Subject: Nutcracker for next winter's gift range

Hello,

We're a small wood-turning shop selling through kitchen and gift stores. They keep asking for a table piece that looks like an old wine press but does a job. We'd like a wooden screw nutcracker in that style, with a basket that stores the nuts. We expect to make 3,000 a year.

It must take walnuts up to 45 mm long and hazelnuts down to 14 mm. Our walnuts usually crack below 500 N, but the odd one needs 800 N and mustn't break anything. For an ordinary nut, finger and thumb shouldn't have to push more than 30 N each. The other hand will be steadying it, so allow for a 30 N sideways push at the top.

The basket should hold at least 2 litres. People will pick the whole thing up by its top with 1.5 kg of nuts inside. Shells and crumbs should stay off the table and be easy to tip out. It's wiped clean, never soaked.

It has to stand on a 300 mm deep shelf, and be usable under a wall cupboard 450 mm above the worktop. Please keep it under 1 kg empty. It'll live in kitchens that are dry in winter and damp in summer, and the screw must turn all year. Whatever touches the nuts must suit food contact under EU 1935/2004.

We need to make it for €22, materials and labour together. We have no taps for wooden threads and won't buy any for this, and there are only two of us to assemble, so please keep hand fitting down.

Regards,
Marta

The designer's answer:

## What a walnut asks of a wooden frame

Two loads size the cracker: 500 N for an ordinary nut and 800 N for the odd hard one. I check strength at 800 N and finger effort at 500 N. The other cases are a 30 N side push at the handle, a full basket lifted by the frame, and a seasonal moisture swing of about 4 points.

## Where the nut is cracked

| Layout | Result |
|---|---|
| Screw reaches the basket floor | Stored nuts are in the way. With hand room over the basket, the tip works about 180 mm below the bar's middle, where the thread's play lets it wander 4 mm. |
| Two crossbars above the basket | The force closes between bars and posts. The tip works at most 57 mm below the bar's middle and wanders 1.5 mm. Shells fall into the basket. |

I take the second. The bars are 24 mm square, 204 mm between the posts and 47 mm apart, which admits a 45 mm nut. A dimple 13.2 mm wide in the lower bar keeps the nut from rolling and is still under the 9 mm tip when it wanders.

## How thick the screw can be

The screw and the bar round it compete for the same 24 mm. With friction at 0.25 in the waxed thread and at the tip, the torque is the force times 6.5 × tan(4.9° + 16.1°) + 0.25 × 3 = 3.25 mm: 1.6 N m at 500 N and 2.6 N m at 800 N. Wax wears off. Run dry, at a friction of about 0.4, it is the force times 6.5 × tan(4.9° + 24.8°) + 0.4 × 3 = 4.9 mm: 2.45 N m and 3.9 N m.

| Screw, outside diameter | Weak place at 800 N |
|---|---|
| 10 mm, 8 mm core | About 2.1 N m gives 21 MPa of shear; maple bears about 16 MPa |
| 12 mm, 10 mm core | Waxed, 2.4 N m gives 12 MPa; run dry, it takes about 3.6 N m and twists off at 3.1 N m |
| 14 mm, 11.8 mm at the neck where the thread ends | Run dry, 3.9 N m gives 16 × 3,900 / (π × 11.8³) = 12 MPa |
| 16 mm | Leaves 7 mm of bar width beside the thread: about 61 MPa in the bar, for strength the screw doesn't need |

So it is 14 mm. The pitch of 3.5 mm gives a lead angle of 4.9°, below the waxed thread's friction angle of about 10° or more, so the screw stays where it is left.

The upper bar is weakest at the threaded hole, where the countersunk mouth leaves 9 mm of width. With its ends taken as free, 800 N × 204 mm / 4 = 40.8 N m on 9 × 24² / 6 = 864 mm³ gives about 47 MPa. Beech bears about 105 MPa in straight, knot-free grain, which the bar needs. A 20 mm bar would keep only 5 mm beside this screw and break, at about 122 MPa. The turned necks are 18.5 mm thick and see about 42 MPa.

With no nut in place, a full grip could drive the tip into the anvil and twist the screw off at about 5.2 N m. A 24 mm collar under the handle therefore lands on the upper bar while the tip is 5 mm off the dimple's floor, still 9 mm into a 14 mm hazelnut. Rubbing at about 10 mm radius, it takes half the twist off the neck, so the handle can then be turned with about 10 N m.

The thread has 0.5 mm of play on diameter and 0.6 mm along the screw. Over 4 points of moisture the bar's 21.5 mm of thread swells by about 0.4 mm.

## Holding the bars to the posts

The joints hold the bar ends partly fixed, at an estimated 15 N m each at 800 N. A 10 mm round tenon needs only a drill, but would see about 150 MPa. A flat, round-edged tenon, 9.9 × 21.9 mm, sees 15,000 / 604 = 25 MPa and cannot roll. It leaves 5 mm cheeks in the 20 mm post. A brad pins each tenon.

At the foot, a shoulder 15.2 mm deep stands on the disc and a 4.8 mm tongue runs down to the table. With the screw raised, the side push gives 30 N × 335 mm / 2 = 5.0 N m per post. Over the 15 mm from the far screw to the shoulder's edge, that is 335 N. A 3 × 40 wood screw should hold about 1,400 N here, still to be tested.

## A basket without coopering

Tight staves 17 mm wide would need over 40 bevelled pieces per basket. At €22 and with two assemblers, I use 20 straight slats with gaps of about 16 mm and a clear liner to catch the crumbs. Slats and posts stand at 22 even steps.

The disc is 12 mm plywood. A solid board this wide would move about 2 mm across its grain; an 18 mm disc would add about 170 g and use up the mass limit. Each slat is housed 3 mm deep over a flat on the disc's edge, which sets its place without measuring. Two hoops tie the slats together.

The opening between slat tops and lower bar is 87 mm, so a 78 mm deep liner can be lifted and drawn out sideways. Its sides are flattened to pass between the posts.

## Wood, plastic and processes at 3,000 a year

| Piece | Count | Material | Process and what it asks |
|---|---|---|---|
| Base | 1 | Plywood | Routed, drilled in a jig; rounded top edge leads the posts on |
| Slat | 20 | Mahogany | Cross-cut from planed strip, housed, tumbled; one section |
| Post | 2 | Mahogany | Turned, then mortised and rebated in one set-up; round-ended mortises |
| Lower bar | 1 | Beech | Common turned and tenoned blank, dimpled with a ball cutter |
| Upper bar | 1 | Beech | The same blank, drilled, then threaded on the lathe for want of a tap |
| Screw | 1 | Maple | Turned in one with its collar from 24 mm dowel, then threaded; flat crests, and a neck under the collar where the tool runs out |
| Handle | 1 | Beech | Turned from dowel, drilled; smooth curves |
| Hoop | 2 | Bamboo | Steamed and bent; the lap absorbs length error |
| Liner | 1 | PET, 0.4 mm | Vacuum-formed; 4° draft, 5 mm foot radius |

Clear varnish finishes the wood, over a stain on all but the mahogany; the screw and the upper bar's thread get food-safe wax instead. Glue faces stay bare.

Bought: 42 domed tacks 10 mm long, 2 of 15 mm for the hoop laps, 24 brads 1 × 18, 4 wood screws 3 × 40 and one 2 × 14 pin. The 10 mm tacks stop 1.8 mm short of a slat's inner face.

## From frame to basket

1. Glue both bars between the posts, dimple up, and drive the tenon brads from the back.
2. Glue the frame to the disc and drive four screws from below.
3. Glue and nail the slats to their flats; stop the brad holes with wax.
4. Spring on and tack the lower hoop, then the upper one, backing each slat from inside.
5. Slide in the liner.
6. Glue and pin the handle to the screw, let it cure, and wind the screw in from above.

## Check against the brief

| Target | Verdict |
|---|---|
| 3,000 a year | To be tested: the processes suit it, but threading the upper bar and driving 68 nails by hand take time |
| 45 mm walnut, 14 mm hazelnut | Met: 47 mm opening, and the tip closes to 5 mm from the dimple's floor |
| 500 N | Met by calculation: about 30 MPa at the upper bar's hole, where beech bears about 105 MPa; run dry, the screw takes 2.45 N m and bears about 5.2 N m |
| 800 N now and then | To be tested: 47 MPa at the hole, and an estimated 5 MPa in the tenon glue against about 8. Run dry, the screw takes 3.9 N m and bears about 5.2 N m |
| 30 N per finger | Met: with the knobs 95 mm apart, 1.6 N m / 95 mm = 17 N when waxed and 2,450 N mm / 95 mm = 26 N run dry. Knobs 57 mm apart would take 43 N run dry |
| 30 N side push | To be tested: 335 N on a post screw |
| 2 litres | Met: about 2.6 litres |
| Lift with 1.5 kg | Met: about 24 N, or 6 N on each of four screws that should hold about 1,400 N, even without the glue |
| Crumbs | Missed: the liner lifts out to be tipped, but the stored nuts go with the shells, a gap of up to 12 mm outside its rim can let crumbs through, and nothing stops chips that fly off the lower bar. A shell tray on the slat tops that draws out between the posts, and a clear screen round the nut that reaches down to the tray's rim, must be added. How a nut gets in past the screen, what holds screen and tray in place, and what they cost have to be worked out |
| 300 mm shelf | Met: 261 mm over the hoop nails |
| 450 mm headroom | Met: 363 mm with the tip level with the upper bar's underside |
| Under 1 kg | About 930 g by estimate. The screen and tray add some 60 g of PET, which makes about 990 g; to be weighed with them |
| Turns all year | To be tested: 0.6 mm of play for about 0.4 mm of swelling |
| Food contact | To be tested: food-grade PET and wax chosen; stain and varnish need declarations |
| Wiped clean | Met: varnish or wax covers the open wood, and the liner lifts out |
| €22 | Not costed: materials and both assemblers' minutes have to be priced before release. Spaced slats, the common bar blank and the formed liner serve it |

## What can still snap or scatter

Forcing something harder than a nut can still twist the screw off, at about 5.2 N m. This stays open: a leaflet must say "nuts only", and whether the handle should slip first has to be worked out. The shell tray and the screen round the nut are not in the model that follows, and they hold up release.

design.py (build123d, millimetres) builds the pieces and their assembly, and ends with product, the parts list, where each made piece names the folder of its shop programs. Its other words: bodies: what moves as one, the first standing still; joins: how the copies of a body hold; joints: a tree, each at 0 in the pose drawn; stops: copies that meet at the end of a range; order: each copy with the way it comes from, and how far; show: about six seconds of the product at work; comes_out: pulls right out; carries: the load of its use; yearly: how many are made in a year; spec: the ratings, loads, sizes and flows of such a product; lead: screwed in along its way.

FILE: design.py
"""Wooden screw nutcracker: a turned frame on a slatted basket."""
from math import acos, cos, degrees, hypot, radians, sin, sqrt, tan

from build123d import *


# Basket: slats and the two posts stand at even steps round the base
PLACES = 22
STEP = 360 / PLACES
ANGLES = [k * STEP for k in range(PLACES)]
POST_ANGLES = ANGLES[::PLACES // 2]
SLAT_ANGLES = [a for a in ANGLES if a not in POST_ANGLES]
SLAT_W, SLAT_T, SLAT_H, SLAT_EDGE = 17, 8, 100, 0.5
WALL_R = 122  # to the outer faces of slats and posts
SLAT_X = WALL_R - SLAT_T / 2
BASE_Z, BASE_EDGE = 4, 2
BASE_T = 12
FLOOR_Z = BASE_Z + BASE_T
SEAT_R = 117  # to the base's flats, each as wide as the slat that is glued on it
BASE_R = hypot(SEAT_R, SLAT_W / 2)
GLUE, FIT = 0.1, 0.2  # play of a glued tenon, and of a glued housing or rebate
HOUSING_W, HOUSING_DEPTH = BASE_T + FIT, SEAT_R - WALL_R + SLAT_T  # across each slat: it carries the base's edge and keeps the slat plumb
BRAD_D, BRAD_L, BRAD_HEAD, BRAD_HEAD_H, BRAD_POINT = 1, 18, 1.5, 1, 1.5  # one size for slats and tenons
BRAD_SUNK = 1  # driven under the slat's face and stopped with coloured wax; the wood is drawn closed over it
BRAD_Z = BASE_Z + BASE_T / 2

# Hoops: each laps over its own start on the left post, where a longer tack goes through both ends
HOOP_Z = (21, 71)
HOOP_W, HOOP_T = 7, 3.5
HOOP_EDGE = 1.7
HOOP_R = 122.3  # inside, over the corners of slats and posts
LAP_AT = POST_ANGLES[1]
LAP, LAP_RISE, LAP_BEND_R = 14, HOOP_T + GLUE, 18  # degrees of overlap, and the S-bend that lifts the outer end
TACK_ANGLES = [a for a in ANGLES if a != LAP_AT]
TACK_HEAD, TACK_DOME, TACK_SKIN, TACK_D, TACK_POINT = 9.5, 3, 0.4, 1.3, 2.9
TACK_L, LAP_TACK_L = 10, 15  # stock upholstery nails, whose points stay inside slat and post

# Frame
SQUARE, BAR_SQUARE, EDGE = 20, 24, 1  # the planed stock of posts, and of bars, which need more wood beside the screw
CORNER_R, BAR_CORNER_R = 14, 17  # a turned shape runs out here, past the corners of the square
POST_X = WALL_R - SQUARE / 2
POST_H, CROWN_H, CROWN_FLAT, CROWN_R = 303, 6, 10, 13
POST_BEAD_Z = (159, 239)
POST_BEAD = (19, 16.5, 8, 31)  # bead diameter, neck diameter, neck to neck, whole length
BAR_L = 2 * POST_X - SQUARE
LOWER_Z, UPPER_Z = 199, 270
BAR_BEAD_X = 40
BAR_BEAD = (21, 18.5, 8, 30)  # necks no weaker than the bar at its threaded hole
NECK_R = 2  # the hollow on each side of a bead
MORTISE_W, MORTISE_H, MORTISE_DEPTH = 10, 22, 16  # round-ended slots: their flat cheeks keep the bars from rolling
TENON_W, TENON_H, TENON_L, TENON_CHAMFER = MORTISE_W - GLUE, MORTISE_H - GLUE, 15.5, 0.5
TENON_BRAD_X = BAR_L / 2 + TENON_L - 10 * BRAD_D  # a brad from the back pins each tenon
REBATE = SEAT_R + FIT - BAR_L / 2  # each post stands on the base with this shoulder, and the rest of it runs down to the table
FIX_D, FIX_L, FIX_HEAD, FIX_POINT = 3, 40, 6, 3.6  # wood screws 3 x 40, up through the base into the shoulders
FIX_X, FIX_APART = BAR_L / 2 + 7, 10  # two to a post, one behind the other against rocking
FIX_PLACES = [(x, y) for x in (FIX_X, -FIX_X) for y in (-FIX_APART / 2, FIX_APART / 2)]
FIX_CLEAR, FIX_SINK, FIX_PILOT, FIX_PILOT_DEPTH = 3.4, 6.4, 2.1, 29
DIMPLE_R, DIMPLE_DEPTH = 10, 2.5

# Screw: a self-locking right-hand wooden V thread with flat crests and roots
THREAD_D, ROOT_D, PITCH, FLANK, ROOT_FLAT = 14, 12, 3.5, 30, 1.5
THREAD_PLAY = 0.5  # on diameter
NUT_FLAT = 1.2  # floor of the bar's groove: it leaves 0.6 of play along the screw for the bar's swelling
NUT_BORE, NUT_SINK = ROOT_D + THREAD_PLAY, 15  # both mouths are countersunk past the thread
TIP_D, TURNS = 9, 19
TIP_GAP = 5  # left over the dimple's floor when the collar lands on the upper bar
COLLAR_Z = UPPER_Z - LOWER_Z + DIMPLE_DEPTH - TIP_GAP  # the collar's underside, from the tip
COLLAR_D, COLLAR_H = 24, 12
RUNOUT_D, RUNOUT = ROOT_D - 0.2, 4  # the neck under the collar, where the thread ends

# Handle
HANDLE_Z, HANDLE_L, HANDLE_D, HANDLE_END_D = 335, 114, 24, 11
BARREL, WAIST, KNOB = (12, HANDLE_D / 2), (30, 7), (47.5, 10.4)  # corners of the outline: along, radius
BARREL_R, WAIST_R, KNOB_R, END_R = 16, 30, 9, 1
RING_R = 0.5  # fine rings round the barrel and the knobs
RINGS = ((0, 12.1), (KNOB[0], 10), (-KNOB[0], 10))  # along, radius to their centres
SOCKET_D, SOCKET_DEPTH = 16, 16
SHANK_D, SHANK_L, SHANK_CHAMFER = SOCKET_D - GLUE, SOCKET_DEPTH, 0.5  # the screw's plain end, glued and pinned in the socket
SCREW_L = COLLAR_Z + COLLAR_H + SHANK_L
PIN_D, PIN_L, PIN_HOLE = 2, 14, 1.9  # ISO 2338, driven in from the back
PIN_Y, PIN_DOWN = 11.5, 5  # its outer end, and its axis under the screw's top
PIN_Z = SOCKET_DEPTH - HANDLE_D / 2 - PIN_DOWN  # from the handle's axis
TIP_Z = HANDLE_Z - HANDLE_D / 2 + SOCKET_DEPTH - SCREW_L
NUT_START = (TIP_Z - UPPER_Z + PITCH / 2) % PITCH  # the bar's groove faces the screw's crest

LINER_R, LINER_H, LINER_DRAFT, LINER_BLEND = 109, 78, 4, 40
LINER_ACROSS = BAR_L - 4  # room between the posts for the scatter of forming
LINER_WALL, LINER_FOOT_R = 0.4, 5

LOW = (Align.CENTER, Align.CENTER, Align.MIN)
HIGH = (Align.CENTER, Align.CENTER, Align.MAX)


def facing_out(angle, radius, z):
    return Rot(0, 0, angle) * Pos(radius, 0, z) * Rot(0, 90, 0)


def bead_waste(at, bead_d, neck_d, width, length, corner_r=CORNER_R):
    """What is turned away to leave a bead between two tapers; x along the piece, y the radius."""
    left, right = (at - width / 2, neck_d / 2), (at + width / 2, neck_d / 2)
    with BuildSketch() as waste:
        with BuildLine():
            ThreePointArc(left, (at, bead_d / 2), right)
            Polyline(right, (at + length / 2, corner_r), (at - length / 2, corner_r), left)
        make_face()
        fillet(waste.vertices().group_by(Axis.Y)[0], NECK_R)
    return waste.sketch


def groove_turn(floor_r, mouth_r, flat):
    """One turn of a thread's groove, starting on +x at z = 0."""
    mouth = flat + 2 * abs(mouth_r - floor_r) * tan(radians(FLANK))
    with BuildPart() as groove:
        with BuildSketch(Plane.XZ):
            Polygon((floor_r, -flat / 2), (mouth_r, -mouth / 2), (mouth_r, mouth / 2), (floor_r, flat / 2), align=None)
        sweep(path=Helix(PITCH, PITCH, floor_r, mode=Mode.PRIVATE), is_frenet=True)
    return groove.part


def make_base():
    with BuildPart() as base:
        Cylinder(BASE_R, BASE_T, align=LOW)
        fillet(base.edges().sort_by(Axis.Z)[-1], BASE_EDGE)
        with BuildSketch():
            RegularPolygon(SEAT_R, PLACES, major_radius=False, rotation=STEP / 2)
        extrude(amount=BASE_T, mode=Mode.INTERSECT)
        with Locations([Pos(x, y) * Rot(180, 0, 0) for x, y in FIX_PLACES]):
            CounterSinkHole(FIX_CLEAR / 2, FIX_SINK / 2, counter_sink_angle=90)
    return base.part


def make_slat():
    """Stands on z = 0; +x is its outer side."""
    with BuildPart() as slat:
        with BuildSketch():
            RectangleRounded(SLAT_T, SLAT_W, SLAT_EDGE)
        extrude(amount=SLAT_H)
        with Locations((-SLAT_T / 2, 0, BASE_Z)):
            Box(2 * HOUSING_DEPTH, SLAT_W, HOUSING_W, align=LOW, mode=Mode.SUBTRACT)
    return slat.part


def make_post():
    """Stands on z = 0; +x is its outer side."""
    upright = Plane(origin=(0, 0, 0), x_dir=(0, 0, 1), z_dir=(0, 1, 0))
    with BuildPart() as post:
        with BuildSketch():
            RectangleRounded(SQUARE, SQUARE, EDGE)
        extrude(amount=POST_H)
        with BuildSketch(upright):
            for z in POST_BEAD_Z:
                add(bead_waste(z, *POST_BEAD))
            with BuildLine():
                crown = RadiusArc((POST_H - CROWN_H, CORNER_R), (POST_H, CROWN_FLAT / 2), CROWN_R)
                Polyline(crown @ 1, (POST_H, CORNER_R), crown @ 0)
            make_face()
        revolve(axis=Axis.Z, mode=Mode.SUBTRACT)
        with BuildSketch(Plane.YZ.offset(-SQUARE / 2)):
            with Locations((0, LOWER_Z), (0, UPPER_Z)):
                SlotOverall(MORTISE_H, MORTISE_W, rotation=90)
        extrude(amount=MORTISE_DEPTH, mode=Mode.SUBTRACT)
        with Locations((-SQUARE / 2, 0)):
            Box(2 * REBATE, SQUARE, FLOOR_Z, align=LOW, mode=Mode.SUBTRACT)
        with Locations([Pos(x - POST_X, y, FLOOR_Z) * Rot(180, 0, 0) for x, y in FIX_PLACES[:2]]):
            Hole(FIX_PILOT / 2, FIX_PILOT_DEPTH)
    return post.part


def bar_blank():
    with BuildPart() as bar:
        with BuildSketch(Plane.YZ):
            SlotOverall(TENON_H, TENON_W, rotation=90)
        extrude(amount=BAR_L / 2 + TENON_L, both=True)
        ends = bar.edges().group_by(Axis.X)
        chamfer(ends[0] + ends[-1], TENON_CHAMFER)
        with BuildSketch(Plane.YZ):
            RectangleRounded(BAR_SQUARE, BAR_SQUARE, EDGE)
        extrude(amount=BAR_L / 2, both=True)
        with BuildSketch():
            for x in (-BAR_BEAD_X, BAR_BEAD_X):
                add(bead_waste(x, *BAR_BEAD, BAR_CORNER_R))
        revolve(axis=Axis.X, mode=Mode.SUBTRACT)
    return bar.part


def make_upper_bar():
    with BuildPart() as bar:
        add(bar_blank())
        with Locations([Rot(a, 0, 0) * Pos(0, 0, BAR_SQUARE / 2) for a in (0, 180)]):
            CounterSinkHole(NUT_BORE / 2, NUT_SINK / 2, counter_sink_angle=90)
        groove = groove_turn((THREAD_D + THREAD_PLAY) / 2, ROOT_D / 2, NUT_FLAT)
        for turn in range(-5, 3):  # the inside thread
            add(Pos(0, 0, NUT_START + turn * PITCH) * groove, mode=Mode.SUBTRACT)
    return bar.part


def make_lower_bar():
    with BuildPart() as bar:
        add(bar_blank())
        with Locations((0, 0, BAR_SQUARE / 2 - DIMPLE_DEPTH + DIMPLE_R)):
            Sphere(DIMPLE_R, mode=Mode.SUBTRACT)
    return bar.part


def make_screw():
    """Its tip is at z = 0."""
    groove = groove_turn(ROOT_D / 2, (THREAD_D + THREAD_PLAY) / 2, ROOT_FLAT)
    with BuildPart() as screw:
        Cylinder(THREAD_D / 2, COLLAR_Z - RUNOUT, align=LOW)
        Cylinder(RUNOUT_D / 2, COLLAR_Z, align=LOW)
        with Locations((0, 0, COLLAR_Z)):
            Cylinder(COLLAR_D / 2, COLLAR_H, align=LOW)
            Cylinder(SHANK_D / 2, COLLAR_H + SHANK_L, align=LOW)
        chamfer(screw.edges().sort_by(Axis.Z)[0], (THREAD_D - TIP_D) / 2)
        chamfer(screw.edges().sort_by(Axis.Z)[-1], SHANK_CHAMFER)
        for turn in range(-1, TURNS):
            add(Pos(0, 0, turn * PITCH) * groove, mode=Mode.SUBTRACT)
        with Locations(facing_out(90, 0, SCREW_L - PIN_DOWN)):
            Hole(PIN_HOLE / 2)
    return screw.part


def handle_line():
    """The handle's outline from end to end, as (along, radius)."""
    half = [BARREL, WAIST, KNOB, (HANDLE_L / 2, HANDLE_END_D / 2), (HANDLE_L / 2, 0)]
    radii = [BARREL_R, WAIST_R, KNOB_R, END_R]
    return FilletPolyline(*[(-x, r) for x, r in half[::-1]], *half, radius=radii[::-1] + radii)


def make_handle():
    with BuildPart() as handle:
        with BuildSketch():
            with BuildLine():
                add(handle_line())
                Line((HANDLE_L / 2, 0), (-HANDLE_L / 2, 0))
            make_face()
            with Locations(*RINGS):
                Circle(RING_R, mode=Mode.SUBTRACT)
        revolve(axis=Axis.X)
        with BuildSketch(Plane.XY.offset(-HANDLE_D / 2)):
            Circle(SOCKET_D / 2)
        extrude(amount=SOCKET_DEPTH, mode=Mode.SUBTRACT)
        with Locations(facing_out(90, 0, PIN_Z)):
            Cylinder(PIN_HOLE / 2, HANDLE_D, align=LOW, mode=Mode.SUBTRACT)
    return handle.part


def hoop_bends():
    """(radius, degrees) along the cane's middle: round the basket, outward, back, and on over its own start."""
    ring, r = HOOP_R + HOOP_T / 2, LAP_BEND_R
    a, b = ring + r, ring + LAP_RISE - r  # from the basket's axis to the centres of the S-bend
    span = degrees(acos((a**2 + b**2 - 4 * r**2) / (2 * a * b)))
    out = degrees(acos((a**2 - b**2 + 4 * r**2) / (4 * a * r)))
    return [(ring, 360 - span), (r, -out), (r, out + span), (ring + LAP_RISE, LAP)]


def make_hoop():
    """Its lap lies on +x."""
    start = Plane.XZ.rotated((0, 0, -LAP / 2))
    with BuildPart() as hoop:
        with BuildLine():
            at, heading = start.x_dir * (HOOP_R + HOOP_T / 2), -start.z_dir
            for radius, angle in hoop_bends():
                arc = JernArc(at, heading, radius, angle)
                at, heading = arc @ 1, arc % 1
        with BuildSketch(start):
            with Locations((HOOP_R + HOOP_T / 2, 0)):
                RectangleRounded(HOOP_T, HOOP_W, HOOP_EDGE)
        sweep()
    return hoop.part


def liner_body(inset, over=0):
    """The solid within the liner's outside, less inset all round, and carried on past the rim by over."""
    out = over * tan(radians(LINER_DRAFT)) - inset
    with BuildPart() as body:
        with BuildSketch(Plane.XY.offset(LINER_H + over)) as rim:
            Circle(LINER_R + out)
            Rectangle(LINER_ACROSS + 2 * out, 3 * LINER_R, mode=Mode.INTERSECT)
            fillet(rim.vertices(), LINER_BLEND + out)
        extrude(amount=inset - LINER_H - over)
        draft(body.faces().filter_by(Axis.Z, reverse=True), Plane.XY.offset(LINER_H + over), -LINER_DRAFT)
        fillet(body.edges().group_by(Axis.Z)[0], LINER_FOOT_R - inset)
    return body.part


def make_liner():
    with BuildPart() as liner:
        add(liner_body(0))
        add(liner_body(LINER_WALL), mode=Mode.SUBTRACT)
    return liner.part


def upholstery_nail(length):
    dome = (TACK_HEAD**2 / 4 + TACK_DOME**2) / (2 * TACK_DOME)
    with BuildPart() as tack:
        with Locations((0, 0, TACK_DOME - dome)):
            Sphere(dome)
            Sphere(dome - TACK_SKIN, mode=Mode.SUBTRACT)
        split(bisect_by=Plane.XY, keep=Keep.TOP)
        with Locations((0, 0, TACK_POINT - length)):
            Cylinder(TACK_D / 2, length - TACK_POINT + TACK_DOME - TACK_SKIN / 2, align=LOW)
            Cone(0.1, TACK_D / 2, TACK_POINT, align=HIGH)
    return tack.part


def make_tack():
    return upholstery_nail(TACK_L)


def make_lap_tack():
    return upholstery_nail(LAP_TACK_L)


def pointed(d, length, head_d, head_h, point):
    """A brad or screw with a sunk, conical head on z = 0."""
    with BuildPart() as pin:
        with BuildSketch(Plane.XZ):
            Polygon((0, 0), (0, -length), (0.1, -length), (d / 2, point - length), (d / 2, -head_h), (head_d / 2, 0), align=None)
        revolve(axis=Axis.Z)
    return pin.part


def make_brad():
    return pointed(BRAD_D, BRAD_L, BRAD_HEAD, BRAD_HEAD_H, BRAD_POINT)


def make_cross_pin():
    with BuildPart() as pin:
        Cylinder(PIN_D / 2, PIN_L, align=LOW)
        chamfer(pin.edges().filter_by(GeomType.CIRCLE), PIN_D / 10)
    return pin.part


def make_post_screw():
    return pointed(FIX_D, FIX_L, FIX_HEAD, (FIX_HEAD - FIX_D) / 2, FIX_POINT)


if __name__ == "__main__":
    slat, post, hoop, tack, lap_tack = make_slat(), make_post(), make_hoop(), make_tack(), make_lap_tack()
    brad, post_screw = make_brad(), make_post_screw()
    assembly = Compound(children=[
        Pos(0, 0, BASE_Z) * make_base(),  # Base-1
        *[Rot(0, 0, a) * Pos(SLAT_X, 0) * slat for a in SLAT_ANGLES],  # Slat
        *[Rot(0, 0, a) * Pos(POST_X, 0) * post for a in POST_ANGLES],  # Post
        Pos(0, 0, LOWER_Z) * make_lower_bar(),  # Lower bar-1
        Pos(0, 0, UPPER_Z) * make_upper_bar(),  # Upper bar-1
        Pos(0, 0, TIP_Z) * make_screw(),  # Screw-1
        Pos(0, 0, HANDLE_Z) * make_handle(),  # Handle-1
        *[Pos(0, 0, z) * Rot(0, 0, LAP_AT) * hoop for z in HOOP_Z],  # Hoop
        Pos(0, 0, FLOOR_Z) * make_liner(),  # Liner-1
        *[facing_out(a, HOOP_R + HOOP_T, z) * tack for z in HOOP_Z for a in TACK_ANGLES],  # Tack
        *[facing_out(LAP_AT, HOOP_R + HOOP_T + LAP_RISE, z) * lap_tack for z in HOOP_Z],  # Lap tack
        *[facing_out(a, WALL_R - BRAD_SUNK, BRAD_Z) * brad for a in SLAT_ANGLES],  # Brad
        *[Pos(x, 0) * facing_out(90, SQUARE / 2, z) * brad for x in (TENON_BRAD_X, -TENON_BRAD_X) for z in (LOWER_Z, UPPER_Z)],  # Brad
        facing_out(90, PIN_Y - PIN_L, HANDLE_Z + PIN_Z) * make_cross_pin(),  # Cross pin-1
        *[Pos(x, y, BASE_Z) * Rot(180, 0, 0) * post_screw for x, y in FIX_PLACES],  # Post screw
    ])


def from_outside(name, angles, travel, first=1):
    return [{"put": [f"{name}-{n}"], "from": [cos(radians(a)), sin(radians(a)), 0], "travel": travel} for n, a in enumerate(angles, first)]


SEATED_Z = UPPER_Z + BAR_SQUARE / 2 - COLLAR_Z  # the tip, when the collar lands on the upper bar
SHUT = (TIP_Z - SEATED_Z) / PITCH * 360
OUT = UPPER_Z + BAR_SQUARE / 2 - TIP_Z
UP, DOWN, BACK = [0, 0, 1], [0, 0, -1], [0, 1, 0]
CRACK_N, CRACK_NM = 500, 1.6  # breaks a walnut end on, and the torque that this takes on the waxed thread, tip included
NUTS_N = 15  # a full basket

product = {
    "name": "Wooden screw nutcracker with basket",
    "yearly": 3000,
    "pieces": {  # a finish that names another wood is a stain
        "Base": {"folder": "base", "material": "plywood", "finish": "walnut"},
        "Slat": {"folder": "slat", "material": "mahogany", "finish": "mahogany"},
        "Post": {"folder": "post", "material": "mahogany", "finish": "mahogany"},
        "Lower bar": {"folder": "lower_bar", "material": "beech", "finish": "oak"},
        "Upper bar": {"folder": "upper_bar", "material": "beech", "finish": "oak"},
        "Screw": {"folder": "screw", "material": "maple", "finish": "rosewood"},  # straight-grained hard maple, waxed: 5 MPa of shear in the neck at the working torque
        "Handle": {"folder": "handle", "material": "beech", "finish": "rosewood"},
        "Hoop": {"folder": "hoop", "material": "bamboo", "finish": "oak"},
        "Liner": {"folder": "liner", "material": "PET", "finish": "clear"},  # food grade
        "Tack": {"bought": "upholstery nail 9.5 x 10, domed, brass plated", "material": "brass-plated steel", "finish": "brass", "grams": 0.42},
        "Lap tack": {"bought": "upholstery nail 9.5 x 15, domed, brass plated", "material": "brass-plated steel", "finish": "brass", "grams": 0.47},
        "Cross pin": {"bought": f"ISO2338 {PIN_D}x{PIN_L}"},
        "Brad": {"bought": "nail 1 x 18, lost head 1.5, steel", "material": "mild steel wire", "finish": "bright steel", "grams": 0.11},
        "Post screw": {"bought": f"WOOD {FIX_D}x{FIX_L}"},
    },
    "bodies": {"frame": ["Base-1"], "screw": ["Screw-1", "Handle-1", "Cross pin-1"]},
    "joins": [  # besides these, brads nail slats and tenons, tacks the hoops, and screws draw the posts down onto the base
        *[[f"Slat-{n + 1}", "Base-1", "glue"] for n in range(len(SLAT_ANGLES))],
        *[[piece, post, "glue"] for piece in ("Base-1", "Lower bar-1", "Upper bar-1") for post in ("Post-1", "Post-2")],
        ["Handle-1", "Screw-1", "glue"],
        *[["Cross pin-1", piece, "press"] for piece in ("Handle-1", "Screw-1")],
        ["Liner-1", "Base-1", "rests"],
    ],
    "joints": [{"name": "crack", "type": "screw", "on": "frame", "moves": "screw", "at": [0, 0, UPPER_Z], "axis": [0, 0, -1], "pitch": PITCH,
                "range": [-OUT / PITCH * 360, SHUT], "comes_out": True}],
    "stops": [{"joint": "crack", "at": SHUT, "between": ["Screw-1", "Upper bar-1"]}],

    "order": [
        {"put": ["Base-1"]},
        {"group": "frame", "steps": [
            {"put": ["Post-1"]},
            {"put": ["Lower bar-1", "Upper bar-1"], "from": [-1, 0, 0], "travel": 20},
            {"put": ["Post-2"], "from": [-1, 0, 0], "travel": 20},
            {"put": [f"Brad-{len(SLAT_ANGLES) + n}" for n in (1, 2, 3, 4)], "from": BACK, "travel": 20}]},
        {"put": ["@frame"], "from": UP, "travel": 20},
        {"put": [f"Post screw-{n}" for n in (1, 2, 3, 4)], "from": DOWN, "travel": 45},
        *from_outside("Slat", SLAT_ANGLES, 20),
        *from_outside("Brad", SLAT_ANGLES, 25),
        {"put": ["Hoop-1"], "from": DOWN, "travel": 30},  # until its lap is nailed, the bent hoop springs open to pass over the slats
        *from_outside("Tack", TACK_ANGLES, 15),
        *from_outside("Lap tack", [LAP_AT], 20),
        {"put": ["Hoop-2"], "from": UP, "travel": POST_H - HOOP_Z[1] + HOOP_W},
        *from_outside("Tack", TACK_ANGLES, 15, len(TACK_ANGLES) + 1),  # each driven with its slat lying on an anvil's horn inside the basket
        *from_outside("Lap tack", [LAP_AT], 20, 2),
        {"put": ["Liner-1"], "path": [[0, 0, SLAT_H - FLOOR_Z + 3], [0, -2 * WALL_R, 0]]},
        {"group": "spindle", "steps": [
            {"put": ["Screw-1"]},
            {"put": ["Handle-1"], "from": UP, "travel": 20},
            {"put": ["Cross pin-1"], "from": BACK, "travel": 20}]},
        {"put": ["@spindle"], "from": UP, "travel": OUT + 5, "lead": PITCH, "at": [0, 0, UPPER_Z]},
    ],
    "carries": [
        {"on": ["Base-1"], "newtons": NUTS_N},
        {"on": ["Lower bar-1"], "newtons": CRACK_N},  # this force returns through the upper bar and never reaches the table
    ],
    "spec": {
        "size": [None, None, 350],
        "work": [{"drive": "crack", "by": "hand", "out": "crack", "travel": 45, "newtons": CRACK_N}],  # mm and N at the tip
        "loads": [{"on": "Upper bar-1", "newtons": CRACK_N, "way": UP, "at": [0, 0, UPPER_Z]}, {"joint": "crack", "newton_metres": CRACK_NM}],
    },
    "show": [
        {"move": {"crack": -720}, "seconds": 1},
        {"move": {"crack": SHUT}, "seconds": 3},
        {"move": {"crack": 0}, "seconds": 2.5},
    ],
}
